We sell household electrical goods under our own brand and have them made under contract.
We need a portable four-way mains extension block for side-earth plugs, for use on desks and in living rooms.

1. We expect to sell 100,000 a year.
2. It has four outlets to CEE 7/3, each 39 mm across and 17.5 mm deep. They take CEE 7/4 plugs (body 36.5 mm across, pins 4.8 mm thick, 19 mm long and 19 mm apart, earth strips 32.5 mm across) and flat CEE 7/16 plugs with 4.0 mm pins.
3. It is rated 16 A at 250 V, shared by the four outlets: 3,680 W at 230 V. It comes with 2 m of cord and a moulded side-earth plug.
4. Without its cord it fits within 130 x 130 mm and 45 mm height, to suit our shelf pack.
5. It weighs no more than 250 g with its plug but without the cord.
6. It meets IEC 60884-1. In particular:
   - at least 3 mm between the poles, and between live and earthed metal;
   - each pin contact holds a single 3.8 mm gauge pin with at least 2 N;
   - a plug comes out with no more than 54 N;
   - the outlets last 5,000 insertions.
7. A child who pushes one thin object into one pin hole must not reach live metal.
8. It withstands 150 N on a plug that is pushed home, and a 60 N pull on the cord.
9. It is for dry indoor use, IP20. The block's plastics, wires apart, are rated V-0.
10. The top is glossy and translucent, in our brand colour. What shows through must look tidy and stay in place.
11. A household screwdriver must not open it.
12. We aim to pay no more than €4.50 each, cord set included and tooling apart.

The designer's answer:

**What the brief asks of the structure**

Three loads matter: 150 N down on any one well, 60 N along the cord, and the contacts' own springs over 5,000 insertions. Heat comes from 16 A through the cord and one pair of contacts.

**Fitting four wells into 130 mm**

1. **Two by two, not in line.** Four 39 mm wells in a row need 156 mm before any wall, so a strip cannot fit. I set the wells 54 mm apart both ways. Each earth clip needs a channel that reaches 26 mm from its well's middle, so two neighbours take 52 mm and leave 2 mm between them. Lobes of 31 mm radius make the block 116 x 116 mm. The outline follows the wells as a cloverleaf, and its waists give places for the cord and the outer case screws.

2. **Height follows the pins.** The well takes 17.5 mm, the pins 19 mm and the base's wall 2 mm. With 1.5 mm of air under the pin tips, that makes 40 mm.

3. **The seam lies on the cord's axis, 26.5 mm up.** The cord can then be laid in and clamped before the base goes on. A cord threaded through a hole in one shell would have to be pulled in before soldering.

**A plug pushed home with 150 N**

4. **The push goes straight to the table.** A 1.5 mm well floor should not carry it alone. Under each floor stand the walls of a shutter pocket, then a hollow foot, then a hollow prop in the base, directly over a flat 32 mm across. The foot is about 5.9 mm outside and 3.4 mm inside: 150 N / 18 mm² = 8 MPa. The pocket's end walls stand 10.5 mm to either side of the foot. From the inner one, the 1.3 mm barrier between the poles, 7.4 mm deep, brings the push in: 75 x 10.5 / (1.2 x 7.4² / 6) = 72 MPa. The barrier stops about 3.5 mm short of the outer one, and there the 1.2 mm plate must bridge the gap. These faces touch only nominally, so moulding tolerance may leave the floor to bend first.

5. **Each row is a unit on its own carrier.** Contacts laid in the base would mean closing the case over loose shutters, springs and wires. One carrier holds two outlets: shutters and earth metal above its plate, live metal below. Both carriers come from one tool, which serves the price. Glass-filled PBT V0 stays stiff beside warm contacts.

**Gripping 4.0 and 4.8 mm pins**

6. **Bent strip, not solid bars.** A brass bar of 64 x 8 x 8 mm weighs 35 g before boring, and four weigh 139 g. That alone would take the block past 250 g. Four bars of 0.8 mm strip weigh about 23 g by estimate, and one shape serves all four places.

7. **Two leaves per pin, 2.1 mm apart when free.** They grip 12 to 16 mm below the floor, beyond the insulating sleeves of flat plugs. A 4.8 mm pin moves each leaf 1.35 mm. I estimate 11.5 N per leaf there, and 7 N on the 3.8 mm gauge.
   - Stress at the leaf's root: 11.5 N x 17 mm / (6.1 x 0.8² / 6 mm³) = 300 MPa.
   - Spring-hard phosphor bronze yields at about 550 MPa. Half-hard brass, at about 350 MPa, leaves nothing for the stress peak at the root's relief.
   - Even the bronze yields at that peak. The root must be reshaped until it does not, with the gauge grip still above 2 N. If the shape alone can't do it, the bar needs dearer beryllium copper as well. That yields at about 1,100 MPa, but it is a fifth stiffer: with the root as it is, a plug wrenched 0.35 mm to one side would bring up to 1,220 MPa.

8. **Earth clips are one strip per well.** The strip is 3 x 0.8 mm phosphor bronze, with a loop at each end. The loops stand 29.5 mm apart, so a 32.5 mm plug moves each by 1.5 mm, with about 9 N. At the foot of the leg that gives 9 x 13 / (3 x 0.8² / 6) = 370 MPa. A flat brass bar joins the two strips of a row.

**One probe must not open it**

9. **One rocking slide per outlet.** Separate flaps would open to any single probe. Here one shutter covers both holes. Two pins press on two 45° ramps and slide it 5.8 mm; it needs 5.5 mm to clear a centred 4.8 mm pin, and a pin at the far side of its hole is nudged back by 0.05 mm. A single probe tips it about its round keel, and the lowered wing meets a block on the pocket's floor. The blocks are 0.8 mm high, so the wing tip, 13 mm out, need fall only 0.4 mm and the lock catches from 1.8°. Blocks of 0.3 mm would catch only from 4°, and a probe could slide the shutter over them before that. The spring holds the slide back with about 1 N from the start, while only friction holds the tilt, so a lone probe should tip the shutter first. A plug held more than 1.8° askew is stopped too, until it is straightened; a child comes first.

**Cord, wires and a top you can see through**

10. **1 mm² cord is too thin.** The standard allows it at 16 A up to 2 m. Its loss is 16² x (4 m x 0.0195 Ω/m) = 20 W, against 14 W for 1.5 mm². On price alone 1 mm² would win, but only for a cord used uncoiled, and behind a desk it often is not. So cord and links are 1.5 mm². That costs more, and all that grips them or lets them through, down to the solder holes, is sized for it. At 14 W the cord should still lie uncoiled, and the instructions say so.

11. **A screwed bar pinches the sheath to 6.4 mm.** That squeezes even the thinnest permitted 1.5 mm² cord, 7.4 mm, by 1 mm. At a friction of 0.3 on two sides, 60 N needs a 100 N pinch, which bends the bar to 100 x 16 / 4 / 10.5 = 38 MPa. Glass-filled PA6, which breaks at about 100 MPa when moist, carries that. Drawn home on an 8.1 mm cord, or on one of up to 9.4 mm, the bar may pinch harder; that force must be measured and the bar checked against it.

12. **Soldered wires, closed for good.** Three cores and three links have nine ends. Nine screw terminals would cost more in parts and labour, so the ends are hooked through holes and soldered. The block is then not repairable, and four one-way screws close it.

13. **Polycarbonate V0 for the cover.** It can be translucent, tough and flame-retardant at once; acrylic burns and cracks. The wires stay visible, so the links have set routes, and two fingers on each carrier grip the line and neutral links in 2.8 mm gaps. Left loose, the other wires would lie wherever the assembler put them. So a bar across the left screw boss pinches the cord's three 2.9 mm cores against the wells, in gaps of 2.7 to 2.8 mm, and two fingers under the cover's middle grip the earth link. The base does not show the inside, so it is PC-ABS V0.

**Making it at 100,000 a year**

- Cover and base: injection moulded, parted at the seam, with 2 mm walls. The cover's tool is polished. Earth slots run through wall and floor, so the tool needs no side cores there.
- Carrier, shutter and cord clamp: injection moulded, with draft on most of their upright walls.
- Contact bar: progressive die, with its main bends across the grain.
- Earth spring: stamped and formed on a multi-slide. Earth bar: pierced and blanked flat.
- Shutter spring: coiled from 0.3 mm stainless wire.
- Bought: cord set, tubular rivets, four 2.9 x 13 carrier screws, two 2.9 x 9.5 clamp screws, four one-way case screws, link wire.

**Putting it together**

1. Rivet two earth springs to each earth bar.
2. Heat-stake two contact bars under each carrier.
3. Lay in the shutters and their springs, then heat-stake the earth set over them. The row now holds together any way up.
4. Solder the earth core and the earth link.
5. Lower both rows into the upturned cover, with the loops passing through the floor slots, and drive the carrier screws.
6. Lay in the cord and screw down its clamp.
7. Solder line and neutral from the open side, and press the links behind their fingers and the other wires into their holders.
8. Fit the base, which eight lugs guide, and drive the case screws.
9. Test continuity, insulation at 2,000 V, and every shutter.

There is no service inside; a faulty block is replaced.

**Check against the brief**

| Need | Verdict |
|---|---|
| 100,000 a year | Met by the choice of processes |
| Outlets and plugs | Met on size: 39 x 17.5 mm wells; leaves for 4.0 and 4.8 mm pins |
| 16 A, 250 V | To be tested for temperature rise, with 1.5 mm² cord |
| 2 m cord, moulded plug | Met: bought as one set, with a CEE 7/4 plug |
| 130 x 130 x 45 mm | Met: 116 x 116 x 40 mm |
| 250 g | About 225 g by volume and density, inner wires included; to be weighed |
| 3 mm gaps | Met: 7.9 mm between the poles' bars; 3.55 mm from a pin at the side of its hole to the earth strip |
| 2 N gauge grip | To be tested: 2 x 7 N x 0.15 = 2.1 N, a thin margin that a slight set uses up; the reshaped root must leave more |
| 54 N withdrawal | About 19 N at a friction of 0.3; to be tested |
| 5,000 insertions | Not met: I estimate a local peak of 650 to 810 MPa at the leaf's relief, so a slight set is likely until the root is reshaped; earth clips and shutters to be tested |
| Rest of IEC 60884-1 | Not shown; needs a laboratory's type test before release |
| Single probe | To be tested, above all below 1.8° of tilt, and together with plugs held askew |
| 150 N push | Foot and prop met at 8 MPa, where the base's PC-ABS yields at about 55 MPa; well floor and the carrier's plate to be tested |
| 60 N cord pull | Bar carries the 100 N pinch needed, at 38 MPa; its pinch when drawn home is to be measured, and the grip tested |
| IP20, V-0 | IP20 met: pin holes are 5.5 mm, and IP2X allows less than 12.5 mm. V-0 not shown: the block's own plastic pieces are V0 grades, but each grade must be rated at its piece's thinnest wall, such as the carrier's 0.8 mm under the keel |
| Translucent, tidy top | Met in layout: every wire has a moulded grip; that the long neutral link doesn't sag between its fingers is to be tried |
| Closed to users | Met with one-way screws |
| €4.50 | Not costed; every piece and the labour must be priced before tooling is ordered. Served by the shared carrier and contact bar, and soldered joints; the thicker cord works against it |

There is no fuse or switch. Only the building's breaker protects against overload.

**Warm cord, tired leaves, lone probes**

The model below doesn't have the reshaped leaf roots yet. They hold up its release, as a leaf that has lost its grip runs hot and can start a fire. So do the table's other open points, above all three trials: the leaves' grip after 5,000 insertions, once they are reshaped, the temperature rise at 16 A, and single probes against the lock blocks.

design.py (build123d, millimetres) builds the pieces and their assembly, and ends with product, the parts list, where each made piece names the folder of its shop programs. Its other words: bodies: what moves as one, the first standing still; joins: how the copies of a body hold; joints: a tree, each at 0 in the pose drawn; after: joints that move first; loose: taken away before the rest moves; flexible: thin and springy; stops: copies that meet at the end of a range; followers: pushed along until they touch; springs: their two ends; cables: drawn only; order: each copy with the way it comes from, and how far; show: about six seconds of the product at work; set: formed after fitting; limbs: a latch, tab or flap that bends as part of its piece; yearly: how many are made in a year; spec: the ratings, loads, sizes and flows of such a product; turn: leaves its place by turning. Part 1 of 2:

FILE: design.py
import functools
import itertools
import math
from bisect import bisect

from build123d import *


# ---- Outer form: four round lobes, blended at the waists and into a hollow in the middle
PITCH = 54
LOBE = 31  # radius at the seam
HEIGHT = 40
SEAM = 26.5
WAIST = 16  # radius of the blend at the seam
WALL, RIB, DRAFT = 2, 1.3, 0.5
HALF = PITCH / 2
WAIST_AT = HALF + math.sqrt((LOBE + WAIST) ** 2 - HALF**2) - WAIST
BLEND_END = math.degrees(math.acos(HALF / (LOBE + WAIST)))
WELLS = [(x * HALF, y * HALF) for y in (-1, 1) for x in (-1, 1)]
# Radius of the flat crown, rise from the seam, fullness of the conic, radius of the middle hollow
COVER_FORM = (22, HEIGHT - SEAM, 1.05, 11)
BASE_FORM = (16, -SEAM, 0.7, 60)
REBATE, TONGUE_H = 1, 1.5
PLAY = 0.2  # a side, at the seam and round spigots and bars
# The mouldings' ribs and bosses are drawn without their root radii

# ---- Outlet to CEE 7/3
WELL_D, WELL_DEEP, WELL_WALL, WELL_DRAFT = 39, 17.5, 1.5, 1  # WELL_D holds at half depth
PIN_PITCH, PIN_HOLE, PIN_SINK = 19, 5.5, 0.7
FLATS, FLATS_DOWN, GUIDE_SLOT = 33, 3.5, 5.5
SLOT_CHAMFER = 1.4  # on the slots' upright edges: it clears a flat plug to CEE 7/16 (EN 50075), 36 x 14.4 at most
EARTH_GAP = 29.5
LEAD_IN = 0.5
FLOOR = HEIGHT - WELL_DEEP
UNDER_FLOOR = FLOOR - WELL_WALL
ROOT = HEIGHT - 0.75 * WALL  # where the cover's walls and bosses begin
CLIP_SLOT, CHANNEL_W, CHANNEL_REACH, CHANNEL_CUT = 4, 8.6, 26, 1  # the channels' corners are cut, so that the neutral link passes them
FIN_X, FIN_Y, FIN_L = 17.8, 12.5, 6
WEB_X, WEB_END, TIE_END = 30.6, 30.5, 35
WAIST_RIB_ANGLE, WAIST_RIB_L = 50, 6  # round a lobe from the row's axis, and inward from its outer face
RELIEF, RELIEF_D, DIMPLE_D, DIMPLE_AT = 0.3, 12, 2.4, (-8.5, 8)  # under a well's floor

# ---- Posts and screws
BOSS_D, BOSS_END = 6.2, 20
POST_X, POST_Y, POST_END = 20.2, 10, 18
POSTS = [(x * (HALF + POST_X), y * POST_Y) for x in (-1, 1) for y in (-1, 1)]  # from the middle of a row
SCREWED_POSTS, PINNED_POSTS = [p for p in POSTS if p[0] * p[1] > 0], [p for p in POSTS if p[0] * p[1] < 0]
WAIST_SCREW_Y, RIGHT_SCREW_X, LEFT_SCREW_X = 43.5, 38, -25
CASE_SCREWS = [(0, -WAIST_SCREW_Y), (0, WAIST_SCREW_Y), (RIGHT_SCREW_X, 0), (LEFT_SCREW_X, 0)]
SCREW_D, SCREW_L, SCREW_PITCH, SCREW_HEAD, SCREW_HEAD_H = 2.9, 9.5, 1.3, 5.5, 2.4
CARRIER_SCREW_L = 13
PILOT, SCREW_CLEAR, MOUTH = 2.5, 3.3, 0.3
COUNTERBORE, PILLAR_D, PILLAR_LEAD = 6, 8, 0.8
SCREW_SEAT = BOSS_END - WALL
LOCATOR_W, LOCATOR_L, LOCATOR_TOP, LOCATOR_IN = 3, 2.2, 30, 0.7

# ---- Cord H05VV-F 3G1.5 and its clamp
CORD_D, CORD_MOST, CORD_PLAY, CORE_D = 8.1, 9.4, 0.1, 2.9  # the standard lets the cord be 7.4 to 9.4 across
CORD_BITE = 0.85  # a side: drawn home, the clamp leaves 6.4, which still squeezes the thinnest cord by 1
BELL_L, BELL_R, BELL_ANGLE, BELL_SIDES = 4, 4, 65, 0.35  # sideways it flares by this share, as the waist does the rest
BELL_PAD_W, BELL_SEAM_W = 13, 16  # the wall is thickened behind it, and tongue and rebate stop short of it
CLAMP_X, CLAMP_Y, CLAMP_T, CLAMP_W = -41, 8, 3, 7
CLAMP_SCREWS = [(CLAMP_X, -CLAMP_Y), (CLAMP_X, CLAMP_Y)]
TEETH, TOOTH_L, TOOTH_PITCH = 3, 9.4, 2.5
SHEATH_END = CLAMP_X + 8
CORE_BAR_L, CORE_Y = 7.1, 4.8  # a bar across the left case screw's boss pinches the cores against the wells
EARTH_LINK_X, EARTH_LINK_Z = 5, 27  # where two fingers of the cover grip the earth link

# ---- Earth spring, bar and rivet
STRIP_T, STRIP_CORNER, EARTH_W = 0.8, 0.4, 3
EARTH_BEND, LOOP_R, LOOP_Z, LOOP_ANGLE, LOOP_TAIL = 1.6, 3.4, 33, 200, 0.9  # radii inside
LEG_X = 23  # middle of the upright leg
LOOP_X = EARTH_GAP / 2 + LOOP_R + STRIP_T
EARTH_DOWN = 0.5  # from the well's floor
EARTH_Z = UNDER_FLOOR - EARTH_DOWN - STRIP_T  # underside of the spring
EARTH_BAR_Z = EARTH_Z - STRIP_T
PEG_X, PEG_D, PEG_EYE, RIVET_EYE, EYE_BLEND = 11, 2, 5, 6.4, 1
PEG_HOLE, STAKE_D, STAKE_H = 2.2, 4.2, 0.7  # every peg is heat-staked to such a head
RIVET_D, RIVET_BORE, RIVET_HEAD, RIVET_HEAD_H, HOLE_PLAY = 2, 1.4, 3.2, 0.3, 0.1
DOGLEG_X, DOGLEG_Y, EARTH_TAB_X, EARTH_TAB_Y, EARTH_TAB_W = 11, 5.5, 1.6, 7.5, 4
WIRE_HOLE = 1.9

# ---- Carrier
PLATE_TOP, PLATE_T, PLATE_R, BRIDGE_W, EAR_D = 13.8, 1.2, 19.5, 30.4, 6.4
PLATE_UNDER, PLATE_CORNER = PLATE_TOP - PLATE_T, 1
POCKET_X, POCKET_Y, STRIP_NOTCH = 9.8, 13.3, 6
SINK = 0.4  # of the pocket's floor, under the shutter's keel and wing tips
RAIL_W, RAIL_H, NOSE_GUIDE_H = 1, 0.8, 2.8
STOOL_D, SPIGOT_L = 5.8, 2.5
TROUGH_Y, TROUGH_FROM, TROUGH_TO, TROUGH_END = 14.6, 16, 32, 6
SEAT_W, SEAT_DEEP = 22.2, 1  # the raised panel between the pockets, which the contact bars lie under
FINGER_L, FINGER_H, WIRE_GRIP = 4, 4, 0.1
FINGER_X, WIRE_Y = TROUGH_FROM + FINGER_L / 2, TROUGH_Y + RIB + (CORE_D - WIRE_GRIP) / 2
PROP_D, PROP_BORE = 6, 3.4

# ---- Shutter and its spring
SHUTTER_TRAVEL, SHUTTER_ROCK, SHUTTER_PLAY = 5.8, 7, 0.3
KEEL_R, KEEL_PLAY = 1.6, 0.1
KEEL_Z, SPRING_Z = PLATE_TOP - SINK + KEEL_R, 16.8  # their axes
WING_Z, WING_FRONT, WING_REAR, WING_IN, BRIDGE_TOP = KEEL_Z, -3.1, 2.9, 4.6, 18.3
RAMP_ANGLE, RAMP_LAND, RAMP_RISE = 45, 0.5, 4.6
BRIDGE_Y = 5.1  # the bridge runs into the wings over its whole height
TIP_L, TIP_DROP = 3.3, 0.5
HOLLOW_X, HOLLOW_Y, HOLLOW_W, HOLLOW_L, HOLLOW_H = 0.9, 7, 1.8, 6, 1.8
LOCK_GAP, LOCK_L, LOCK_W, LOCK_H = 0.3, 2, 3.8, 0.8  # the lock catches from 1.8 degrees of rock; a plug held further askew must be straightened
SPRING_D, SPRING_WIRE, SPRING_COILS, SPRING_FREE, SPRING_FITTED = 3.2, 0.3, 11, 14.5, 11
SPRING_PLAY, CRADLE_L = 0.15, 0.7
SPRING_SEAT = POCKET_X - SPRING_FITTED

# ---- Contact bar, about its pins' line and with +y away from the other pole
BAR_GAP, BAR_BEND = 2.1, 1.6  # a leaf presses a 3.8 gauge with 7 N, and a 4.8 pin with 11.5 N
BAR_TOP = PLATE_UNDER + SEAT_DEEP
WALL_TOP, ARCH_X, ARCH_Z = BAR_TOP - STRIP_T - BAR_BEND, 3, 7.4  # the walls arch over the ridge between the base's bowls
LEAF_ROOT, CRANK_X, CRANK_ANGLE, LEAF_L = 10, 11, 13, 19
LEAF_LOW, TIP_LOW, LEAF_NECK = 4.6, 6.8, 9.8
LEAF_TOP, LEAF_FILLET = WALL_TOP - 0.5, 1  # a round relief at each leaf's root, in the flat wall below the bend
LIP_L, LIP_Z, LIP_ANGLE, LIP_FLAT = 6, 10.2, 35, 1
BAR_PEG_X, BAR_EAR_L, BAR_EAR_W = 13.3, 4.6, 5
SOLDER_X, SOLDER_Z = 5, 8.8
CRANK = math.radians(CRANK_ANGLE)
OUTER_WALL = BAR_GAP / 2  # the walls' inner faces
INNER_WALL = -BAR_GAP / 2 / math.cos(CRANK) - (HALF - CRANK_X - BAR_BEND * math.tan(CRANK / 2)) * math.tan(CRANK)
BAR_MIDDLE = (OUTER_WALL + INNER_WALL) / 2

# ---- Plug to CEE 7/4
PLUG_D, PLUG_FLATS, PLUG_KEY, PLUG_H, PLUG_TOP = 36.5, 32, 4.5, 18, 27
PIN_D, PIN_L, PIN_ROOT = 4.8, 19, 8
PLUG_EARTH, PLUG_GROOVE, PLUG_STRIP = 32.5, 4.4, 0.6
GUARD_D, GUARD_L = 9, 28
GUARD_Z = PLUG_TOP - GUARD_D / 2
PLUG_AT, PLUG_LIFT = (-3, 73), 39

LEAN = math.tan(math.radians(DRAFT))
STANDING = (Align.CENTER, Align.CENTER, Align.MIN)
HANGING = (Align.CENTER, Align.CENTER, Align.MAX)


def both(*sizes):
    """Every choice of signs for these sizes."""
    return list(itertools.product(*((-s, s) for s in sizes)))


def up(z):
    """The plane of what stands on the level z."""
    return Plane.XY.offset(z)


def pin(d, root, tip):
    """A round boss or core pin with draft: d across on the level root, thinner on the level tip."""
    length = abs(tip - root)
    return Solid.make_cone(d / 2, d / 2 - LEAN * length, length, Plane((0, 0, root), x_dir=(1, 0, 0), z_dir=(0, 0, tip - root)))


def drafted(face, root, tip):
    """A wall or core with draft: the face (drawn on z = 0) on the level root, thinner on the level tip."""
    rising = Solid.extrude_taper(face if face.normal_at().Z > 0 else -face, (0, 0, abs(tip - root)), DRAFT)
    return (rising if tip > root else rising.mirror(Plane.XY)).translate((0, 0, root))


def rib(x, y, length, width, root, tip):
    """A straight wall with draft, its length along x and its width along y."""
    return drafted(Face.make_rect(length, width).translate((x, y, 0)), root, tip)


def led_in(solid, end=-1, size=MOUTH):
    """The solid with a chamfer round its top (-1) or its bottom (0)."""
    return solid.chamfer(size, None, solid.edges().group_by(Axis.Z)[end])


def slab(low, high):
    """All the room between two levels."""
    return Solid.make_box(4 * PITCH, 4 * PITCH, high - low, Plane((-2 * PITCH, -2 * PITCH, low)))


def meridian(form, inset, t):
    """Point and outward normal of a lobe's conic profile, from the crown (t = 0) to the seam (t = 1)."""
    crown, rise, fullness, _ = form
    a, b, c = (1 - t) ** 2, 2 * fullness * t * (1 - t), t * t
    point = Vector((a * crown + (b + c) * LOBE) / (a + b + c), 0, SEAM + (a + b) * rise / (a + b + c))
    normal = Vector(abs(rise) * t * (fullness * t + 1 - t), 0, math.copysign(LOBE - crown, rise) * (1 - t) * (fullness * (1 - t) + t)).normalized()
    return point - normal * inset, normal


def on_lobe(form, inset, t, angle):
    """That point of the front left lobe, turned from +x toward the front by the angle."""
    return meridian(form, inset, t)[0].rotate(Axis.Z, -angle) - Vector(HALF, HALF)


def rolling_ball(form, angle):
    """The ball that blends the two front lobes, at this angle round the left one: the t that it touches, its centre and its radius."""
    share = (BLEND_END - angle) / (BLEND_END + 45)
    radius = 1 / (1 / WAIST + (1 / form[3] - 1 / WAIST) * share * share * (3 - 2 * share))
    low, high = (0, 1) if share > 1e-9 else (1, 1)
    while high - low > 1e-11:
        t = (low + high) / 2
        low, high = (t, high) if meridian(form, -radius, t)[0].X < HALF / math.cos(math.radians(angle)) else (low, t)
    return high, on_lobe(form, -radius, high, angle), radius


@functools.cache
def blend_stations(form, count=36, fine=120):
    """The angles of the blend's sections, evenly spaced from the middle hollow to the seam."""
    angle = lambda k: BLEND_END - (BLEND_END + 45) * (1 - k / fine) ** 2
    spots = [on_lobe(form, 0, rolling_ball(form, angle(k))[0], angle(k)) for k in range(fine + 1)]
    run = [0, *itertools.accumulate((b - a).length for a, b in zip(spots, spots[1:]))]
    steps = [(bisect(run, s := run[-1] * k / count) - 1, s) for k in range(count)]
    return [angle(i + (s - run[i]) / (run[i + 1] - run[i])) for i, s in steps] + [BLEND_END]


def blend_arc(form, inset, angle):
    """One section of the blend: round the ball from the left lobe to the right one."""
    t, centre, radius = rolling_ball(form, angle)
    touch = on_lobe(form, inset, t, angle)
    middle = centre + (Vector(0, touch.Y, touch.Z) - centre).normalized() * (radius + inset)
    return Edge.make_three_point_arc(touch, middle, Vector(-touch.X, touch.Y, touch.Z))


@functools.cache
def skin(form, inset=0):
    """The solid cloverleaf on one side of the seam, inset from the outer face."""
    # Four lofted blends.
    arcs = [blend_arc(form, inset, angle) for angle in blend_stations(form)]
    blend = Shell.make_loft([Wire([arc]) for arc in arcs]).face()
    blends = [blend.rotate(Axis.Z, 90 * k) for k in range(4)]
    # Four revolved lobes, trimmed to the blends and to the seam.
    profile = Edge.make_spline([on_lobe(form, inset, k / 30, 135) for k in range(34)], parameters=list(range(34)))
    past_seam = Edge.make_spline([on_lobe(form, inset, 1 + 0.05 * math.sin(math.pi * k / 40), BLEND_END - (90 + 2 * BLEND_END) * k / 40) for k in range(41)])
    window = Wire([blends[0].edges().sort_by(Axis.X)[0], past_seam, blends[3].edges().sort_by(Axis.Y)[0]])
    lobe = Face.revolve(profile, 360, Axis((-HALF, -HALF, 0), (0, 0, 1))).make_holes([window]).split(up(SEAM), Keep.TOP if form[1] > 0 else Keep.BOTTOM)
    sides = blends + [lobe.rotate(Axis.Z, 90 * k) for k in range(4)]
    # The hollow in the middle, where the ball rests on all four lobes.
    _, centre, radius = rolling_ball(form, -45)
    corner = (arcs[0] @ 0 - centre) * 3
    pyramid = Solid.make_loft([Vertex(centre), Wire.make_rect(-2 * corner.X, -2 * corner.X, up(centre.Z + corner.Z))], ruled=True)
    ball = Solid.make_sphere(radius + inset, Plane(centre, x_dir=(0, 0, form[1]), z_dir=(1, 0, 0)))
    hollow = (ball & pyramid).faces().filter_by(GeomType.SPHERE)[0]
    # The four flat crowns and the seam close it.
    rims = [e for face in sides for e in face.edges() if any(all(abs((e @ u).Z - z) < 1e-4 for u in (0, 0.5, 1)) for z in (SEAM, (profile @ 0).Z))]
    return Solid(Shell([*sides, hollow, *(Face(w) for w in Wire.combine(rims, 1e-4))])).fix()


def outline(inset=0):
    """The cloverleaf as a flat face on the seam."""
    touch, tip = on_lobe(COVER_FORM, inset, 1, BLEND_END), HALF + (LOBE - inset) / math.sqrt(2)
    waist = Edge.make_three_point_arc(touch, (0, inset - WAIST_AT, SEAM), (-touch.X, touch.Y, SEAM))
    lobe = Edge.make_three_point_arc((touch.Y, touch.X, SEAM), (-tip, -tip, SEAM), touch)
    return Face(Wire([edge.rotate(Axis.Z, 90 * k) for k in range(4) for edge in (lobe, waist)]))


@functools.cache
def cord_way():
    """The bell-mouthed way for the cord through the left waist"""
    with BuildLine() as bell:  # x outward from the throat, y the flare
        Line((-2 * MOUTH, 0), (0, 0))
        arc = JernArc((0, 0), (1, 0), BELL_R, BELL_ANGLE)
        Line(arc @ 1, arc @ 1 + (arc % 1) * BELL_R)
    with BuildPart() as way:
        for point in bell.wire().positions([k / 10 for k in range(11)]):
            with BuildSketch(Plane.YZ.offset(BELL_L - MOUTH - WAIST_AT - point.X)):
                with Locations((0, SEAM)):
                    Ellipse(CORD_MOST / 2 + CORD_PLAY + point.Y, CORD_MOST / 2 + BELL_SIDES * point.Y, rotation=90)
        loft()
    return way.part


def bell_pad(root):
    """The thicker wall behind the bell mouth, from the level root to the seam"""
    return rib(-WAIST_AT, 0, 2 * BELL_L, BELL_PAD_W, root, SEAM)


def seam_band(inset, play=0):
    """What the tongue or its rebate takes above the seam; it stops short of the bell mouth."""
    gap = Face.make_rect(2 * BELL_SEAM_W, BELL_SEAM_W - 2 * play).translate((-WAIST_AT, 0, SEAM))
    return Solid.extrude((outline(inset) - gap).face(), (0, 0, TONGUE_H + play))


def beside_waists():
    """The places, each with its x pointing out of a lobe, of the ribs and lugs beside the front and the rear waist."""
    return [Pos(x, y) * Rot(0, 0, math.copysign(WAIST_RIB_ANGLE if x < 0 else 180 - WAIST_RIB_ANGLE, y)) for x, y in WELLS]


def well_radius(z):
    return WELL_D / 2 + (z - FLOOR - WELL_DEEP / 2) * math.tan(math.radians(WELL_DRAFT))


@functools.cache
def well_room():
    """The room in one well: round wall, guide flats and slots, and the two pin holes."""
    r, side = well_radius(HEIGHT - LEAD_IN), WELL_D / 4
    with BuildPart() as room:
        with BuildSketch(Plane.XZ):
            Polygon((0, FLOOR), (well_radius(FLOOR), FLOOR), (r, HEIGHT - LEAD_IN), (r + 2 * LEAD_IN, HEIGHT + LEAD_IN), (0, HEIGHT + LEAD_IN), align=None)
        revolve(axis=Axis.Z)
        with BuildSketch(mode=Mode.PRIVATE) as flats:
            with Locations(*both((GUIDE_SLOT + side) / 2, (FLATS + side) / 2)):
                Rectangle(side, side)
            chamfer(flats.vertices().sort_by_distance((0, 0, 0))[:4], SLOT_CHAMFER)
        add([led_in(drafted(flat, FLOOR, HEIGHT - FLATS_DOWN), size=LEAD_IN) for flat in flats.faces()], mode=Mode.SUBTRACT)
        with Locations(*[(0, y, FLOOR) for (y,) in both(PIN_PITCH / 2)]):
            Cylinder(PIN_HOLE / 2, WELL_WALL, align=HANGING)
            Cone(PIN_HOLE / 2, PIN_HOLE / 2 + PIN_SINK, PIN_SINK, align=HANGING)
    return room.part


def well_cup():
    """A left well as a solid cup, with all that is moulded on its outside."""
    side, lean = WELL_D / 4, LEAN * WELL_DEEP
    drum = Solid.make_cone(well_radius(UNDER_FLOOR) + WELL_WALL, well_radius(ROOT) + WELL_WALL, ROOT - UNDER_FLOOR, up(UNDER_FLOOR))
    with BuildPart() as cup:
        add(drum)
        # The wall steps in behind the guide flats.
        steps = both((GUIDE_SLOT + side) / 2 + WELL_WALL, (FLATS + side) / 2 + WELL_WALL)
        add([rib(x, y, side, side, UNDER_FLOOR, HEIGHT - FLATS_DOWN - WELL_WALL) for x, y in steps], mode=Mode.SUBTRACT)
        # A channel behind each earth clip, two fins toward the middle and two ring posts toward the outside.
        with BuildSketch(mode=Mode.PRIVATE) as channel:
            Rectangle(2 * CHANNEL_REACH, CHANNEL_W)
            chamfer(channel.vertices(), CHANNEL_CUT)
        add(drafted(channel.faces()[0], ROOT, UNDER_FLOOR))
        add([rib(FIN_X, y, WELL_WALL, FIN_L, ROOT, UNDER_FLOOR) for (y,) in both(FIN_Y)])
        with Locations(*[(-POST_X, y) for (y,) in both(POST_Y)]):
            add(pin(BOSS_D, ROOT, POST_END))
        # Reliefs under the floor, for the staked heads and for the shutter's rising wing.
        with BuildSketch(up(UNDER_FLOOR)):
            with Locations(*[(x, 0) for (x,) in both(PEG_X)]):
                Circle(PEG_EYE / 2)
            with Locations(*[(0, y) for (y,) in both(PIN_PITCH / 2)]):
                Circle(RELIEF_D / 2)
        extrude(amount=RELIEF, mode=Mode.SUBTRACT)
        # The room in the channels, and the slots through wall and floor that the loops pass.
        room = rib(0, 0, 2 * (CHANNEL_REACH - WELL_WALL + lean), CHANNEL_W - 2 * (WELL_WALL - lean), UNDER_FLOOR, ROOT)
        add(room - drum, mode=Mode.SUBTRACT)
        add([rib(x, 0, side, CLIP_SLOT + 2 * lean, UNDER_FLOOR, ROOT) for (x,) in both(EARTH_GAP / 2 - LEAD_IN + side / 2)], mode=Mode.SUBTRACT)
        with BuildSketch(*[Plane.YZ.offset(x - side / 2) for (x,) in both(EARTH_GAP / 2 - LEAD_IN + side / 2)]):
            with Locations((0, UNDER_FLOOR)):
                Trapezoid(CLIP_SLOT + 2 * (lean + LEAD_IN), 2 * LEAD_IN, 45, align=STANDING[1:])
        extrude(amount=side, mode=Mode.SUBTRACT)
    return cup.part


def bore(d, mouth):
    """A hole that rises from the level mouth, with draft and a lead-in."""
    return pin(d, mouth, HEIGHT) + Solid.make_cone(d / 2 + MOUTH, d / 2 - MOUTH, 2 * MOUTH, up(mouth))


def cover_inside():
    """All that hangs from the cover's shell."""
    with BuildPart() as inside:
        left = well_cup()
        add([(left if x < 0 else left.mirror(Plane.YZ)).translate((x, y, 0)) for x, y in WELLS])
        with Locations(*[(x + DIMPLE_AT[0], y + DIMPLE_AT[1], UNDER_FLOOR) for x, y in WELLS]):
            Cylinder(DIMPLE_D / 2, RELIEF, align=STANDING, mode=Mode.SUBTRACT)
        # Webs from each well to the shell and to the other row, and ribs beside two waists.
        reach = LOBE - WELL_D / 2
        add([rib(x, y, RIB, reach, ROOT, WEB_END) for x, y in both(WEB_X, HALF + LOBE - reach / 2)])
        add([rib(x, 0, RIB, PITCH - WELL_D, ROOT, TIE_END) for (x,) in both(WEB_X)])
        with Locations(*beside_waists()):
            add(rib(LOBE - WAIST_RIB_L / 2, 0, WAIST_RIB_L, RIB, ROOT, WEB_END))
        # Screw bosses; those in the waists are tied to the shell.
        with Locations(*CASE_SCREWS, *CLAMP_SCREWS):
            add(pin(BOSS_D, ROOT, BOSS_END))
        add([rib(0, y, RIB, WAIST_AT - WAIST_SCREW_Y, ROOT, WEB_END) for (y,) in both((WAIST_AT + WAIST_SCREW_Y) / 2)])
        add(rib((WAIST_AT + RIGHT_SCREW_X) / 2, 0, WAIST_AT - RIGHT_SCREW_X, RIB, ROOT, WEB_END))
        # A bar across the left boss holds the cord's cores, and two fingers in the middle hold the earth link.
        add(led_in(rib(LEFT_SCREW_X, 0, RIB, CORE_BAR_L, ROOT, UNDER_FLOOR), 0))
        grip = (CORE_D - WIRE_GRIP + RIB) / 2 - LEAN * (ROOT - EARTH_LINK_Z)
        add([led_in(rib(EARTH_LINK_X + x, 0, RIB, FINGER_L, ROOT, EARTH_LINK_Z - FINGER_H / 2), 0) for (x,) in both(grip)])
        # The bell mouth's pad, and the saddle that bites into the cord's sheath.
        add(bell_pad(ROOT))
        add(rib(CLAMP_X, 0, RIB, 2 * CLAMP_Y, ROOT, SEAM))
        with Locations((CLAMP_X, 0, SEAM - CORD_BITE)):
            Cylinder(CORD_D / 2, 2 * RIB, rotation=(0, 90, 0), mode=Mode.SUBTRACT)
        # Pilot holes for the screws and the carriers' spigots, cored up to the shell.
        with Locations(*[(x, y + row) for x, y in POSTS for (row,) in both(HALF)]):
            add(bore(PILOT, POST_END), mode=Mode.SUBTRACT)
        with Locations(*CASE_SCREWS, *CLAMP_SCREWS):
            add(bore(PILOT, BOSS_END), mode=Mode.SUBTRACT)
        add(slab(SEAM, HEIGHT) - skin(COVER_FORM, WALL / 2), mode=Mode.SUBTRACT)
    return inside.part


@functools.cache
def make_cover():
    with BuildPart() as cover:
        add(skin(COVER_FORM))
        add(skin(COVER_FORM, WALL), mode=Mode.SUBTRACT)
        add(seam_band(REBATE, PLAY), mode=Mode.SUBTRACT)
        add(cover_inside())
        add(cord_way(), mode=Mode.SUBTRACT)
        with Locations(*WELLS):
            add(well_room(), mode=Mode.SUBTRACT)
    return cover.part


def counterbore():
    """The counterbore and clearance hole of one case screw."""
    return pin(COUNTERBORE + 2 * LEAN * SCREW_SEAT, 0, SCREW_SEAT) + Solid.make_cylinder(SCREW_CLEAR / 2, WALL, up(SCREW_SEAT))


def base_inside():
    """All that stands in the base's shell"""
    root = WALL / 2
    with BuildPart() as inside:
        # Screw pillars; their lead-ins find the carriers' notches and push wires aside.
        with Locations(*CASE_SCREWS):
            add(led_in(pin(PILLAR_D + 2 * LEAN * BOSS_END, root, BOSS_END), size=PILLAR_LEAD))
        # A prop for the carrier under each well, and the bell mouth's pad.
        with Locations(*WELLS):
            add(pin(PROP_D, root, TROUGH_END))
            add(pin(PROP_BORE, TROUGH_END, root), mode=Mode.SUBTRACT)
        add(bell_pad(root))
        # Lugs that lead the cover onto the tongue, each tied to the shell.
        reach = LOBE - WALL - LOCATOR_L / 2 - LOCATOR_IN
        with Locations(*beside_waists(), *[Pos(x, y) * Rot(0, 0, math.copysign(90, y)) for x, y in both(WEB_X, HALF)]):
            add(led_in(rib(reach, 0, LOCATOR_L, LOCATOR_W, root, LOCATOR_TOP)))
            add(rib(reach + LOCATOR_L / 2, 0, WALL, WALL, root, SEAM - LEAD_IN))
        add(slab(0, SEAM) - skin(BASE_FORM, WALL / 2), mode=Mode.SUBTRACT)
    return inside.part


@functools.cache
def make_base():
    with BuildPart() as base:
        add(skin(BASE_FORM))
        add(seam_band(REBATE + PLAY))
        add(skin(BASE_FORM, WALL), mode=Mode.SUBTRACT)
        extrude(outline(WALL), TONGUE_H, dir=(0, 0, 1), mode=Mode.SUBTRACT)
        add(base_inside())
        add(cord_way(), mode=Mode.SUBTRACT)
        with Locations(*CASE_SCREWS):
            add(counterbore(), mode=Mode.SUBTRACT)
    return base.part


def spring_notch():
    """The round-bottomed notch that the shutter's spring lies in, from its seat to the pocket's rear wall."""
    with BuildPart() as notch:
        with BuildSketch(Plane.YZ.offset(SPRING_SEAT)):
            with Locations((0, SPRING_Z + SPRING_D / 2)):
                SlotCenterToCenter(SPRING_D, SPRING_D + 2 * SPRING_PLAY, rotation=90)
        extrude(amount=SPRING_FITTED)
    return notch.part


def shutter_pocket():
    """The walls, keel guides, lock blocks and spring cradle of one outlet, on the carrier's plate."""
    lean, track = LEAN * (UNDER_FLOOR - PLATE_TOP), KEEL_R + KEEL_PLAY
    with BuildPart() as pocket:
        add(rib(0, 0, 2 * (POCKET_X + RIB), 2 * (POCKET_Y + RIB), PLATE_TOP, UNDER_FLOOR))
        add(rib(0, 0, 2 * (PEG_X + PEG_D), 2 * RIB, PLATE_TOP, EARTH_BAR_Z))
        add(rib(0, 0, 2 * (POCKET_X + lean), 2 * (POCKET_Y + lean), UNDER_FLOOR, PLATE_TOP), mode=Mode.SUBTRACT)
        chamfer(pocket.faces().sort_by(Axis.Z)[-1].inner_wires()[0].edges(), MOUTH)
        # The earth strips cross the pocket through two notches.
        with Locations((0, 0, EARTH_BAR_Z)):
            Box(PITCH, STRIP_NOTCH, UNDER_FLOOR - EARTH_BAR_Z, align=STANDING, mode=Mode.SUBTRACT)
        # Two rails keep the keel from slewing; along its nose they are tall, and guide it even when it lifts.
        with BuildSketch(*[Plane.XZ.offset(y - RAIL_W / 2) for (y,) in both(track + RAIL_W / 2)]):
            with Locations((-POCKET_X - RIB / 2, PLATE_TOP)):
                Rectangle(2 * POCKET_X + RIB, RAIL_H, align=Align.MIN)
                Rectangle(POCKET_X + RIB / 2 + WING_FRONT - MOUTH - SHUTTER_PLAY, NOSE_GUIDE_H, align=Align.MIN)
        extrude(amount=RAIL_W)
        # A cradle on the rear wall seats the spring and stops the shutter.
        add(rib(POCKET_X, 0, 2 * CRADLE_L, STRIP_NOTCH, PLATE_TOP, BRIDGE_TOP) - spring_notch())
        # A tipped wing drops in front of one of these blocks.
        with Locations(*[(WING_REAR + LOCK_GAP + LOCK_L / 2, y, PLATE_TOP) for (y,) in both(POCKET_Y + (RIB / 2 - LOCK_W) / 2)]):
            Box(LOCK_L, LOCK_W + RIB / 2, LOCK_H, align=STANDING)
    return pocket.part


def pocket_sinks():
    """Where the floors of both pockets lie lower: the keel's track, and a landing for each wing's tip."""
    with BuildPart() as sinks:
        with BuildSketch(up(PLATE_TOP)):
            with Locations(*[(x - CRADLE_L / 2, 0) for (x,) in both(HALF)]):
                Rectangle(2 * POCKET_X - CRADLE_L, 2 * (KEEL_R + KEEL_PLAY))
            with Locations(*[(x + (WING_FRONT + WING_REAR) / 2, y) for x, y in both(HALF, POCKET_Y - LOCK_W / 2)]):
                Rectangle(WING_REAR - WING_FRONT + 2 * LOCK_GAP, LOCK_W)
        extrude(amount=-SINK)
    return sinks.solids()


def peg(grip, staked):
    """A peg along +z through strips of this thickness: with its staked head, or as moulded, with the same volume."""
    head = led_in(Solid.make_cylinder(STAKE_D / 2, STAKE_H, up(grip)))
    if staked:
        return Solid.make_cylinder(PEG_D / 2, grip) + head
    return led_in(Solid.make_cylinder(PEG_D / 2, grip + head.volume / (math.pi * PEG_D**2 / 4)))


def stool_holes():
    """The holes in the carrier's stools: through for a screw, blind under a spigot."""
    d = SCREW_CLEAR + 2 * LEAN * (POST_END - PLATE_UNDER)
    return [pin(d, PLATE_UNDER, POST_END if post in SCREWED_POSTS else POST_END - RIB).translate((*post, 0)) for post in POSTS]


@functools.cache
def make_carrier(staked=True):
    """Holds one row as a unit: shutters and earth set above its plate, all that is live below"""
    centres, poles = [(x, 0) for (x,) in both(HALF)], PIN_PITCH / 2
    seat_l, finger_y = PITCH - 2 * (POCKET_X + RIB), WIRE_Y + (CORE_D - WIRE_GRIP + RIB) / 2
    with BuildPart() as carrier:
        with BuildSketch(up(PLATE_UNDER)) as plate:
            with Locations(*centres):
                Circle(PLATE_R)
            Rectangle(PITCH, BRIDGE_W)
            with Locations(*[(0, y) for (y,) in both(POST_Y)]):
                SlotCenterToCenter(2 * (HALF + POST_X), EAR_D)
            fillet(plate.vertices().filter_by(lambda v: abs(v.Y) > 1 and abs(v.X) < HALF + PLATE_R), PLATE_CORNER)
            with Locations((-FINGER_X, 0)):
                RectangleRounded(FINGER_L + 2 * PLATE_CORNER, 2 * finger_y + RIB, PLATE_CORNER)
        extrude(amount=PLATE_T)
        # The raised panel between the pockets, and notches for the base's pillars.
        add(rib(0, 0, seat_l + RIB, SEAT_W + 2 * PLATE_T, PLATE_TOP, PLATE_TOP + SEAT_DEEP))
        add(rib(0, 0, seat_l, SEAT_W, PLATE_UNDER, BAR_TOP), mode=Mode.SUBTRACT)
        with Locations(*[(0, y, PLATE_UNDER) for (y,) in both(WAIST_SCREW_Y - HALF)]):
            Cylinder(PILLAR_D / 2 + LEAD_IN, PLATE_T + SEAT_DEEP, align=STANDING, mode=Mode.SUBTRACT)
        with Locations(*centres):
            add(shutter_pocket())
        # Stools that meet the cover's ring posts: two carry a spigot, two take a screw.
        with Locations(*POSTS):
            add(pin(STOOL_D, PLATE_TOP, POST_END))
        with Locations(*PINNED_POSTS):
            add(led_in(pin(PILOT - 2 * PLAY, POST_END, POST_END + SPIGOT_L)))
        add(stool_holes(), mode=Mode.SUBTRACT)
        # Below: a barrier between the poles, with a foot on each of the base's props, and a trough round each pair of leaves.
        add(rib(0, 0, 2 * (TROUGH_TO + RIB / 2), RIB, BAR_TOP, TROUGH_END))
        with Locations(*centres):
            add(pin(PROP_D, PLATE_UNDER, TROUGH_END))
            add(pin(PROP_BORE, TROUGH_END, PLATE_UNDER - SINK), mode=Mode.SUBTRACT)
        add([rib(x, y, TROUGH_TO + RIB - TROUGH_FROM, RIB, PLATE_UNDER, TROUGH_END) for x, y in both((TROUGH_TO + RIB + TROUGH_FROM) / 2, TROUGH_Y + RIB / 2)])
        add([rib(x, 0, RIB, 2 * TROUGH_Y + RIB, PLATE_UNDER, TROUGH_END) for (x,) in both(TROUGH_TO + RIB / 2)])
        # Two fingers hold the link wires against the troughs.
        add([led_in(rib(-FINGER_X, y, FINGER_L, RIB, PLATE_UNDER, PLATE_UNDER - FINGER_H), 0) for (y,) in both(finger_y)])
        # The pockets' sinks, and the pin holes.
        add(pocket_sinks(), mode=Mode.SUBTRACT)
        with Locations(*[(x, y, PLATE_UNDER) for x, y in both(HALF, poles)]):
            Cylinder(PIN_HOLE / 2, PLATE_T, align=STANDING, mode=Mode.SUBTRACT)
        # Four pegs for the earth set, and two for each contact bar.
        with Locations(*[(x + dx, 0, EARTH_BAR_Z) for x, dx in both(HALF, PEG_X)]):
            add(peg(2 * STRIP_T, staked))
        with Locations(*[Pos(x, y, BAR_TOP) * Rot(180, 0, 0) for x, y in both(BAR_PEG_X, poles + BAR_MIDDLE)]):
            add(peg(STRIP_T, staked))
    return carrier.part


def wing_hollows():
    """The cores that keep the shutter's wings thin."""
    return [rib(HOLLOW_X, y, HOLLOW_W, HOLLOW_L, WING_Z, WING_Z + HOLLOW_H) for (y,) in both(HOLLOW_Y)]


@functools.cache
def make_shutter():
    """A sliding rocker: two pins on its ramps push it along its own +x, a single probe tips it against a block."""
    span, top = POCKET_Y - SHUTTER_PLAY, WING_Z + RAMP_LAND + RAMP_RISE
    crest = WING_FRONT + RAMP_RISE / math.tan(math.radians(RAMP_ANGLE))
    with BuildPart() as shutter:
        # The two wings.
        with BuildSketch(Plane.XZ.offset(WING_IN)):
            Polygon((WING_FRONT, WING_Z), (WING_REAR, WING_Z), (WING_REAR - LEAN * (top - WING_Z), top), (crest, top), (WING_FRONT, WING_Z + RAMP_LAND), align=None)
        extrude(amount=span - WING_IN)
        draft(shutter.faces().filter_by(Axis.Y), up(WING_Z), SHUTTER_ROCK)
        # Each tip falls away, so that the rising wing clears the well's floor.
        with BuildSketch(Plane.YZ):
            Polygon((TIP_L - span, top), (-span - TIP_L, top), (-span - TIP_L, top - 2 * TIP_DROP), align=None)
        extrude(amount=POCKET_X, both=True, mode=Mode.SUBTRACT)
        mirror(about=Plane.XZ)
        # The bridge between them, whose rear stops on the spring's cradle
        front, rear = WING_FRONT - MOUTH, POCKET_X - CRADLE_L - SHUTTER_TRAVEL
        add(rib((front + rear) / 2, 0, rear - front, 2 * BRIDGE_Y, WING_Z, BRIDGE_TOP))
        # The round keel, and its back: flush with the bridge up to the nose, so that no edge can hook behind the earth rivet's head
        with BuildSketch(Plane.YZ.offset(-POCKET_X)):
            with Locations((0, KEEL_Z)):
                Circle(KEEL_R)
                Rectangle(2 * KEEL_R, KEEL_R, align=STANDING[1:], mode=Mode.SUBTRACT)
        extrude(amount=POCKET_X + rear)
        with BuildSketch(Plane.YZ.offset(-POCKET_X)):
            with Locations((0, KEEL_Z)):
                Trapezoid(2 * KEEL_R, BRIDGE_TOP - KEEL_Z, 90 - SHUTTER_ROCK, align=STANDING[1:])
        extrude(amount=POCKET_X)
        # The notch for the spring, and hollows under the wings
        add([spring_notch(), *wing_hollows()], mode=Mode.SUBTRACT)
    return shutter.part


def make_shutter_spring():
    with BuildPart() as spring:
        with BuildSketch():
            Circle(SPRING_D / 2)
            Circle(SPRING_D / 2 - SPRING_WIRE, mode=Mode.SUBTRACT)
        extrude(amount=SPRING_FITTED)
    return spring.part


def eyes(strip, centres):
    """Widens a flat earth strip round the rivet and the two pegs of each outlet, and pierces it there."""
    rivets, pegs = [(x, 0) for x in centres], [(x + dx, 0) for x in centres for (dx,) in both(PEG_X)]
    with BuildSketch() as blank:
        add(strip)
        with Locations(*rivets):
            Circle(RIVET_EYE / 2)
        with Locations(*pegs):
            Circle(PEG_EYE / 2)
        fillet(blank.vertices().filter_by(lambda v: abs(abs(v.Y) - EARTH_W / 2) < 1e-6 and any(abs(v.X - x) < RIVET_EYE / 2 for x, _ in rivets + pegs)), EYE_BLEND)
        with Locations(*rivets):
            Circle((RIVET_D + HOLE_PLAY) / 2, mode=Mode.SUBTRACT)
        with Locations(*pegs):
            Circle(PEG_HOLE / 2, mode=Mode.SUBTRACT)
    return blank.sketch


@functools.cache
def make_earth_spring():
    """One strip under the well's floor, with a leg in each channel and a loop through each slot."""
    z, bend, loop = EARTH_Z + STRIP_T / 2, EARTH_BEND + STRIP_T / 2, LOOP_R + STRIP_T / 2
    flat = PEG_X + PEG_EYE
    with BuildPart() as spring:
        with BuildSketch(Plane.XZ):
            with BuildLine():
                FilletPolyline((flat, z), (LEG_X, z), (LEG_X, LOOP_Z - loop), (LOOP_X, LOOP_Z - loop), radius=bend)
                curl = JernArc((LOOP_X, LOOP_Z - loop), (-1, 0), loop, -LOOP_ANGLE)
                Line(curl @ 1, curl @ 1 + (curl % 1) * LOOP_TAIL)
            trace(line_width=STRIP_T)
        extrude(amount=EARTH_W / 2, both=True)
        mirror(about=Plane.YZ)
        with BuildSketch(up(EARTH_Z)):
            add(eyes(Face.make_rect(2 * flat, EARTH_W), [0]))
        extrude(amount=STRIP_T)
    return spring.part


@functools.cache
def make_earth_bar():
    """Joins the two earth springs of a row, stepping round their inner legs; it has two solder holes"""
    inner, outer = HALF - PEG_X, HALF + PEG_X
    with BuildSketch() as strip:
        with BuildLine():
            FilletPolyline((-inner, 0), (-DOGLEG_X, DOGLEG_Y), (DOGLEG_X, DOGLEG_Y), (inner, 0), radius=EARTH_W)
        trace(line_width=EARTH_W)
        with Locations((0, EARTH_TAB_Y)):
            RectangleRounded(2 * EARTH_TAB_X + EARTH_TAB_W, EARTH_TAB_W, EYE_BLEND)
        with Locations(*[(x, 0) for (x,) in both(HALF)]):
            Rectangle(outer - inner, EARTH_W)
    with BuildPart() as bar:
        with BuildSketch(up(EARTH_BAR_Z)):
            add(eyes(strip.sketch, [-HALF, HALF]))
            with Locations(*[(x, EARTH_TAB_Y) for (x,) in both(EARTH_TAB_X)]):
                Circle(WIRE_HOLE / 2, mode=Mode.SUBTRACT)
        extrude(amount=STRIP_T)
    return bar.part


def make_earth_rivet():
    """Tubular rivet to DIN 7340, as set through spring and bar."""
    with BuildPart() as rivet:
        Cylinder(RIVET_D / 2, 2 * STRIP_T, align=STANDING)
        Cylinder(RIVET_HEAD / 2, RIVET_HEAD_H, align=HANGING)
        with Locations((0, 0, 2 * STRIP_T)):
            Cylinder(RIVET_HEAD / 2, RIVET_HEAD_H, align=STANDING)
        Hole(RIVET_BORE / 2)
    return rivet.part


def contact_leaf():
    """One tapered leaf with its flared lip, along +x from the origin; a pin touches it on y = 0."""
    lip_x = LEAF_L - LIP_L
    with BuildPart() as blade:
        with BuildSketch(Plane.XZ):
            Polygon((0, LEAF_LOW), (lip_x, TIP_LOW), (LEAF_L, TIP_LOW), (LEAF_L, LIP_Z), (lip_x, LIP_Z), (lip_x, LEAF_NECK), (0, LEAF_TOP), align=None)
        extrude(amount=-STRIP_T)
        with BuildSketch(Plane.YZ.offset(lip_x)):
            with BuildLine():
                flare = JernArc((STRIP_T / 2, LIP_Z), (0, 1), BAR_BEND + STRIP_T / 2, -LIP_ANGLE)
                Line(flare @ 1, flare @ 1 + (flare % 1) * LIP_FLAT)
            trace(line_width=STRIP_T)
        extrude(amount=LIP_L)
    return blade.part


@functools.cache
def make_contact_bar():
    """A channel, open below, whose walls run on as two pairs of leaves for pins of 4.0 to 4.8 (CEE 7/16, 7/4)"""
    inner, outer, web_z = INNER_WALL - STRIP_T / 2, OUTER_WALL + STRIP_T / 2, BAR_TOP - STRIP_T / 2
    crank = Axis((CRANK_X, INNER_WALL + BAR_BEND, 0), (0, 0, 1))
    with BuildPart() as bar:
        # Half of the channel, and its walls' arched skirts.
        with BuildSketch(Plane.YZ):
            with BuildLine():
                FilletPolyline((inner, ARCH_Z), (inner, web_z), (outer, web_z), (outer, ARCH_Z), radius=BAR_BEND + STRIP_T / 2)
            trace(line_width=STRIP_T)
        extrude(amount=CRANK_X)
        with BuildSketch(Plane.XZ.offset(-INNER_WALL), Plane.XZ.offset(-OUTER_WALL - STRIP_T)):
            Polygon((ARCH_X, ARCH_Z), (LEAF_ROOT, LEAF_LOW), (CRANK_X, LEAF_LOW), (CRANK_X, WALL_TOP), (ARCH_X, WALL_TOP), align=None)
        extrude(amount=STRIP_T)
        # The relief that frees the leaves from the web.
        with BuildSketch(Plane.XZ):
            with Locations((LEAF_ROOT, LEAF_TOP)):
                RectangleRounded(LEAF_L, LEAF_L, LEAF_FILLET, align=Align.MIN)
        extrude(amount=PIN_PITCH, both=True, mode=Mode.SUBTRACT)
        # The outer leaf runs straight on; the inner one is cranked toward it.
        with BuildSketch(Plane.YZ.offset(CRANK_X)):
            with Locations((inner, LEAF_LOW)):
                Rectangle(STRIP_T, LEAF_TOP - LEAF_LOW, align=STANDING[1:])
        revolve(axis=crank, revolution_arc=CRANK_ANGLE)
        add(contact_leaf().translate((CRANK_X, OUTER_WALL, 0)))
        add(contact_leaf().mirror(Plane.XZ).translate((CRANK_X, INNER_WALL, 0)).rotate(crank, CRANK_ANGLE))
        # The web runs on as an ear, which is staked to the carrier.
        with BuildSketch(up(BAR_TOP)):
            with Locations((0, BAR_MIDDLE)):
                Rectangle(BAR_PEG_X, OUTER_WALL - INNER_WALL - 2 * BAR_BEND, align=(Align.MIN, Align.CENTER))
            with Locations((BAR_PEG_X, BAR_MIDDLE)):
                RectangleRounded(BAR_EAR_L, BAR_EAR_W, EYE_BLEND)
                Circle(PEG_HOLE / 2, mode=Mode.SUBTRACT)
        extrude(amount=-STRIP_T)
        # A solder hole in the outer wall.
        with BuildSketch(Plane.XZ.offset(-OUTER_WALL)):
            with Locations((SOLDER_X, SOLDER_Z)):
                Circle(WIRE_HOLE / 2)
        extrude(amount=-STRIP_T, mode=Mode.SUBTRACT)
        mirror(about=Plane.YZ)
    return bar.part


@functools.cache
def make_cord_clamp():
    """Three hollowed teeth: the middle one pinches the sheath against the cover's saddle"""
    axis_z = SEAM - BOSS_END
    with BuildPart() as clamp:
        with BuildSketch():
            SlotCenterToCenter(2 * CLAMP_Y, CLAMP_W, rotation=90)
        extrude(amount=-CLAMP_T)
        draft(clamp.faces().filter_by(Axis.X), Plane.XY.reverse(), DRAFT)
        with GridLocations(TOOTH_PITCH, 0, TEETH, 1):
            add(rib(0, 0, RIB, TOOTH_L, 0, axis_z - CORD_BITE))
        with Locations((0, 0, axis_z + CORD_BITE)):
            Cylinder(CORD_D / 2, CLAMP_W, rotation=(0, 90, 0), mode=Mode.SUBTRACT)
        with Locations(*[(0, y) for (y,) in both(CLAMP_Y)]):
            Hole(SCREW_CLEAR / 2)
    return clamp.part


def make_screw(length=SCREW_L, one_way=False):
    """Pan-head screw for plastics, with a cross recess or a one-way slot"""
    r, slot = SCREW_HEAD / 2, 0.8
    with BuildPart() as screw:
        Cylinder(r, SCREW_HEAD_H, align=STANDING)
        fillet(screw.edges().sort_by(Axis.Z)[-1], 1)
        Cylinder(SCREW_D / 2, length, align=HANGING)
        chamfer(screw.edges().sort_by(Axis.Z)[0], 2, 1, reference=screw.faces().filter_by(GeomType.CYLINDER).sort_by(Axis.Z)[0])
        with Locations((0, 0, SCREW_HEAD_H)):
            if one_way:
                Box(SCREW_HEAD, slot, 2 * slot, mode=Mode.SUBTRACT)
                with Locations(Pos(r / 2, r / 2, 0) * Rot(17, 0, 0), Pos(-r / 2, -r / 2, 0) * Rot(-17, 0, 0)):
                    Box(r, 1.1 * r, 1.2 * slot, mode=Mode.SUBTRACT)
            else:
                Box(r, slot, 3 * slot, mode=Mode.SUBTRACT)
                Box(slot, r, 3 * slot, mode=Mode.SUBTRACT)
    return screw.part


def make_plug_earth():
    """The plug's side-earth strip"""
    with BuildPart() as strip:
        Box(PLUG_EARTH, PLUG_GROOVE, PLUG_H - 1, align=STANDING)
        fillet(strip.edges().filter_by(Axis.Y).group_by(Axis.Z)[0], 3)
        offset(amount=-PLUG_STRIP, openings=[*strip.faces().filter_by(Axis.Y), strip.faces().sort_by(Axis.Z)[-1]])
    return strip.part


def make_plug_pin():
    with BuildPart() as plug_pin:
        Cylinder(PIN_D / 2, PIN_ROOT, align=STANDING)
        Cylinder(PIN_D / 2, PIN_L - PIN_D / 2, align=HANGING)
        with Locations((0, 0, PIN_D / 2 - PIN_L)):
            Sphere(PIN_D / 2)
    return plug_pin.part


def make_plug_body():
    """Angled moulded plug, its face on z = 0 and its cord guard along -x"""
    with BuildPart() as body:
        with BuildSketch():
            Circle(PLUG_D / 2)
            with Locations(*both(PLUG_KEY / 2 + PLUG_D / 2, PLUG_FLATS / 2 + PLUG_D / 2)):
                Rectangle(PLUG_D, PLUG_D, mode=Mode.SUBTRACT)
        extrude(amount=PLUG_H)
        with Locations((0, 0, PLUG_H)):
            Cylinder(PLUG_D / 2, PLUG_TOP - PLUG_H, align=STANDING)
        fillet(body.edges().sort_by(Axis.Z)[-1], 6)
        with Locations((-GUARD_L / 2, 0, GUARD_Z)):
            Cone(CORD_D / 2 + PLAY, GUARD_D / 2 - 0.1, GUARD_L, rotation=(0, 90, 0))
        # Grooves for the outlet's earth clips, and the seats of strip and pins.
        with BuildSketch(Plane.XZ):
            Rectangle(2 * PLUG_D, PLUG_H - 1, align=STANDING[1:])
            with Locations((0, PLUG_STRIP)):
                RectangleRounded(PLUG_EARTH - 2 * PLUG_STRIP, 2 * PLUG_H, 3 - PLUG_STRIP, align=STANDING[1:], mode=Mode.SUBTRACT)
        extrude(amount=PLUG_GROOVE / 2, both=True, mode=Mode.SUBTRACT)
        with Locations(*[(0, y) for (y,) in both(PIN_PITCH / 2)]):
            Cylinder(PIN_D / 2, PIN_ROOT, align=STANDING, mode=Mode.SUBTRACT)
    return body.part

SWING = Axis((Vector(*PLUG_AT, PLUG_TOP) + Vector(*WELLS[0], FLOOR)) / 2, (PLUG_AT[1] + HALF, -PLUG_AT[0] - HALF, 0))
PLUG_PLACE = Pos(*PLUG_AT, PLUG_TOP) * Rot(0, 0, 2 * math.degrees(math.atan2(SWING.direction.Y, SWING.direction.X))) * Rot(180, 0, 0)
TURNED = Rot(0, 0, 180)  # the shutters open toward -x
CARRIER_SCREWS = [(x, row + y) for (row,) in both(HALF) for x, y in SCREWED_POSTS]
BARS = [Pos(0, row + y) * Rot(0, 0, 0 if y > 0 else 180) for row, y in both(HALF, PIN_PITCH / 2)]

if __name__ == "__main__":
    spring, rivet, plug_pin = make_shutter_spring(), make_earth_rivet(), make_plug_pin()
    clamp_screw, carrier_screw, case_screw = make_screw(), make_screw(CARRIER_SCREW_L), make_screw(one_way=True)
    assembly = Compound(children=[
        Location() * make_base(),  # Base-1
        Location() * make_cover(),  # Cover-1
        *[Pos(0, row) * TURNED * make_carrier() for (row,) in both(HALF)],  # Carrier
        *[Pos(x, y, PLATE_UNDER) * Rot(180, 0, 0) * carrier_screw for x, y in CARRIER_SCREWS],  # Carrier screw
        *[place * make_contact_bar() for place in BARS],  # Contact bar
        *[Pos(x, y) * TURNED * make_shutter() for x, y in WELLS],  # Shutter
        *[Pos(x - SPRING_SEAT, y, SPRING_Z) * Rot(0, -90, 0) * spring for x, y in WELLS],  # Shutter spring
        *[Pos(0, row) * Rot(0, 0, 0 if row < 0 else 180) * make_earth_bar() for (row,) in both(HALF)],  # Earth bar
        *[Pos(x, y) * make_earth_spring() for x, y in WELLS],  # Earth spring
        *[Pos(x, y, EARTH_BAR_Z) * rivet for x, y in WELLS],  # Earth rivet
        Pos(CLAMP_X, 0, BOSS_END) * make_cord_clamp(),  # Cord clamp-1
        *[Pos(x, y, BOSS_END - CLAMP_T) * Rot(180, 0, 0) * clamp_screw for x, y in CLAMP_SCREWS],  # Clamp screw
        *[Pos(x, y, SCREW_SEAT) * Rot(180, 0, 0) * case_screw for x, y in CASE_SCREWS],  # Case screw
        PLUG_PLACE * make_plug_body(),  # Plug body-1
        PLUG_PLACE * make_plug_earth(),  # Plug earth strip-1
        *[PLUG_PLACE * Pos(0, y) * plug_pin for (y,) in both(PIN_PITCH / 2)],  # Plug pin
    ])


def cable(d, finish, *points):
    """A cable that lies in the block, through (place, direction) pairs."""
    return {"d": d, "finish": finish, "through": [["block", list(place), list(way)] for place, way in points]}


def round_near_lobe(angle, z, climb):
    """A point of the blue link, which runs clockwise along the inside of the front right lobe."""
    r, a = LOBE - WALL - CORE_D / 2, math.radians(angle)
    return (HALF + r * math.cos(a), -HALF + r * math.sin(a), z), (math.sin(a), -math.cos(a), climb)


def behind_finger(y, way):
    """Where a link enters and leaves the grip of a carrier's finger, on its way along x."""
    return [((FINGER_X + way * x, y, PLATE_UNDER - FINGER_H / 2), (way, 0, 0)) for (x,) in both(FINGER_L / 2)]


def leaf(n, x, y, pole, side, tag):
    """One contact leaf of outlet n as a limb; the bar of the front pole lies turned round."""
    wall = OUTER_WALL + STRIP_T / 2 if side == pole else INNER_WALL - STRIP_T / 2
    corners = [(pole * math.copysign(LEAF_ROOT, x), OUTER_WALL / 2, 0), (pole * math.copysign(TROUGH_TO, x), pole * side * PIN_PITCH / 2, PLATE_UNDER)]
    return {"name": f"leaf {n}{tag}", "of": f"Contact bar-{(n + 1) // 2 * 2 - (pole < 0)}", "box": [list(map(min, *corners)), list(map(max, *corners))],
            "at": [math.copysign(LEAF_ROOT, x), y + pole * (PIN_PITCH / 2 + wall), (LEAF_LOW + WALL_TOP) / 2], "axis": [0, 0, side * math.copysign(1, x)], "range": [0, LEAF_MOST]}


def outlet_1(clips=0, leaves=0):
    """How far the first outlet's earth clips and contact leaves are bent."""
    return {**{f"earth clip 1{tag}": clips for tag in "ab"}, **{f"leaf 1{tag}": leaves for tag in "abcd"}}


CLIP_FLEX, LEAF_FLEX = 7, 4.6  # degrees, under a CEE 7/4 plug
LEAF_MOST = 5.8  # degrees, with the pin pushed against the side of its hole
AT_CLIPS, AT_LEAVES, IN_LEAVES = 16, 8.5, 5.5  # how far the plug is from home when it meets them
INNER_BAR, OUTER_BAR = (HALF + y for (y,) in both(PIN_PITCH / 2 + OUTER_WALL + STRIP_T))  # the soldered faces, from the middle of the block
INNER_GRIP, OUTER_GRIP = (HALF + y for (y,) in both(WIRE_Y))  # and the wires behind the carriers' fingers
EARTH_TAB = HALF - EARTH_TAB_Y
OUTLETS = list(enumerate(WELLS, 1))
PLUG = ["Plug body-1", "Plug earth strip-1", "Plug pin-1", "Plug pin-2"]
CORD_SET = "moulded CEE 7/4 plug 16 A 250 V on 2 m of H05VV-F 3G1.5 cord"

product = {
    "name": "Four-way cloverleaf mains socket block, 16 A 250 V",
    "yearly": 100000,
    "pieces": {
        "Base": {"folder": "base", "material": "PC-ABS V0", "finish": "#c4c4c6 plastic"},
        "Cover": {"folder": "cover", "material": "PC V0", "finish": "translucent #009c7c plastic"},
        "Carrier": {"folder": "carrier", "material": "PBT-GF30 V0", "finish": "light grey plastic", "set": True},
        "Carrier screw": {"bought": "TAPPING 2.9x13"},
        "Contact bar": {"folder": "contact_bar", "material": "phosphor bronze", "finish": "bronze", "flexible": True},
        "Shutter": {"folder": "shutter", "material": "PA6 V0", "finish": "#b02a1c plastic"},
        "Shutter spring": {"folder": "shutter_spring", "material": "stainless steel 304", "finish": "stainless steel"},
        "Earth bar": {"folder": "earth_bar", "material": "brass C260", "finish": "brass"},
        "Earth spring": {"folder": "earth_spring", "material": "phosphor bronze", "finish": "bronze", "flexible": True},
        "Earth rivet": {"bought": "tubular rivet DIN 7340 2x0.3x3", "material": "brass C260", "finish": "brass", "set": True},
        "Cord clamp": {"folder": "cord_clamp", "material": "PA6-GF30 V0", "finish": "white plastic"},
        "Clamp screw": {"bought": "TAPPING 2.9x9.5"},
        # The wires are soldered, so the block is not rewirable and its case is closed for good.
        "Case screw": {"bought": "thread-forming screw 2.9x9.5, one-way pan head", "material": "steel", "finish": "zinc steel",
                       "threads": [{"male": True, "d": SCREW_D, "pitch": -SCREW_PITCH, "from": [0, 0, 0], "to": [0, 0, -SCREW_L]}]},
        "Plug body": {"bought": CORD_SET, "material": "PVC", "finish": "white plastic", "grams": 32},
        "Plug earth strip": {"bought": CORD_SET, "material": "brass C260", "finish": "nickel", "grams": 1.5},
        "Plug pin": {"bought": CORD_SET, "material": "brass C260", "finish": "nickel", "grams": 4},
    },
    "bodies": {"block": ["Base-1"], "plug": PLUG, **{f"shutter {n}": [f"Shutter-{n}"] for n, _ in OUTLETS}},
    # The carrier's pegs are heat-staked over the contact bars and the earth set, which in turn keeps shutters and springs in.
    "joins": [[f"Earth rivet-{n}", other, "stake"] for n, _ in OUTLETS for other in (f"Earth spring-{n}", f"Earth bar-{(n + 1) // 2}")]
    + [[f"Carrier-{(n + 1) // 2}", other, "stake"] for n, _ in OUTLETS for other in (f"Contact bar-{n}", f"Earth spring-{n}")],
    "joints": [{"name": f"shutter {n}", "type": "turn-slide", "on": "block", "moves": f"shutter {n}", "at": [x, y, KEEL_Z], "axis": [-1, 0, 0],
                "range": {"slide": [0, SHUTTER_TRAVEL], "turn": [-SHUTTER_ROCK, SHUTTER_ROCK]}} for n, (x, y) in OUTLETS]
    # The plug is free on its cord and carried by hand
    + [{"name": "plug", "type": "turn-slide", "on": "block", "moves": "plug", "at": list(SWING.position), "axis": [0, 0, 1], "about": list(SWING.direction),
        "range": {"slide": [0, PLUG_LIFT], "turn": [0, 180]}, "after": {"plug.slide": PLUG_LIFT}, "loose": True}],
    "stops": [{"joint": f"shutter {n}.slide", "at": at, "between": [f"Shutter-{n}", f"Carrier-{(n + 1) // 2}"]} for n, _ in OUTLETS for at in (0, SHUTTER_TRAVEL)],
    "springs": [{"copy": f"Shutter spring-{n}", "from": ["block", [x - POCKET_X, y, SPRING_Z]], "to": [f"shutter {n}", [x - SPRING_SEAT, y, SPRING_Z]]} for n, (x, y) in OUTLETS],
    "limbs": [{"name": f"earth clip {n}{tag}", "of": f"Earth spring-{n}", "box": sorted([[side * (PEG_X + PEG_EYE / 2 + 0.5), -EARTH_W, EARTH_Z - 1], [side * CHANNEL_REACH, EARTH_W, HEIGHT]]),
               "at": [x + side * (PEG_X + PEG_EYE / 2 + 0.5), y, EARTH_Z + STRIP_T / 2], "axis": [0, side, 0], "range": [0, 8]} for n, (x, y) in OUTLETS for side, tag in ((-1, "a"), (1, "b"))]
    + [leaf(n, x, y, pole, side, tag) for n, (x, y) in OUTLETS for (pole, side), tag in zip(both(1, 1), "abcd")],
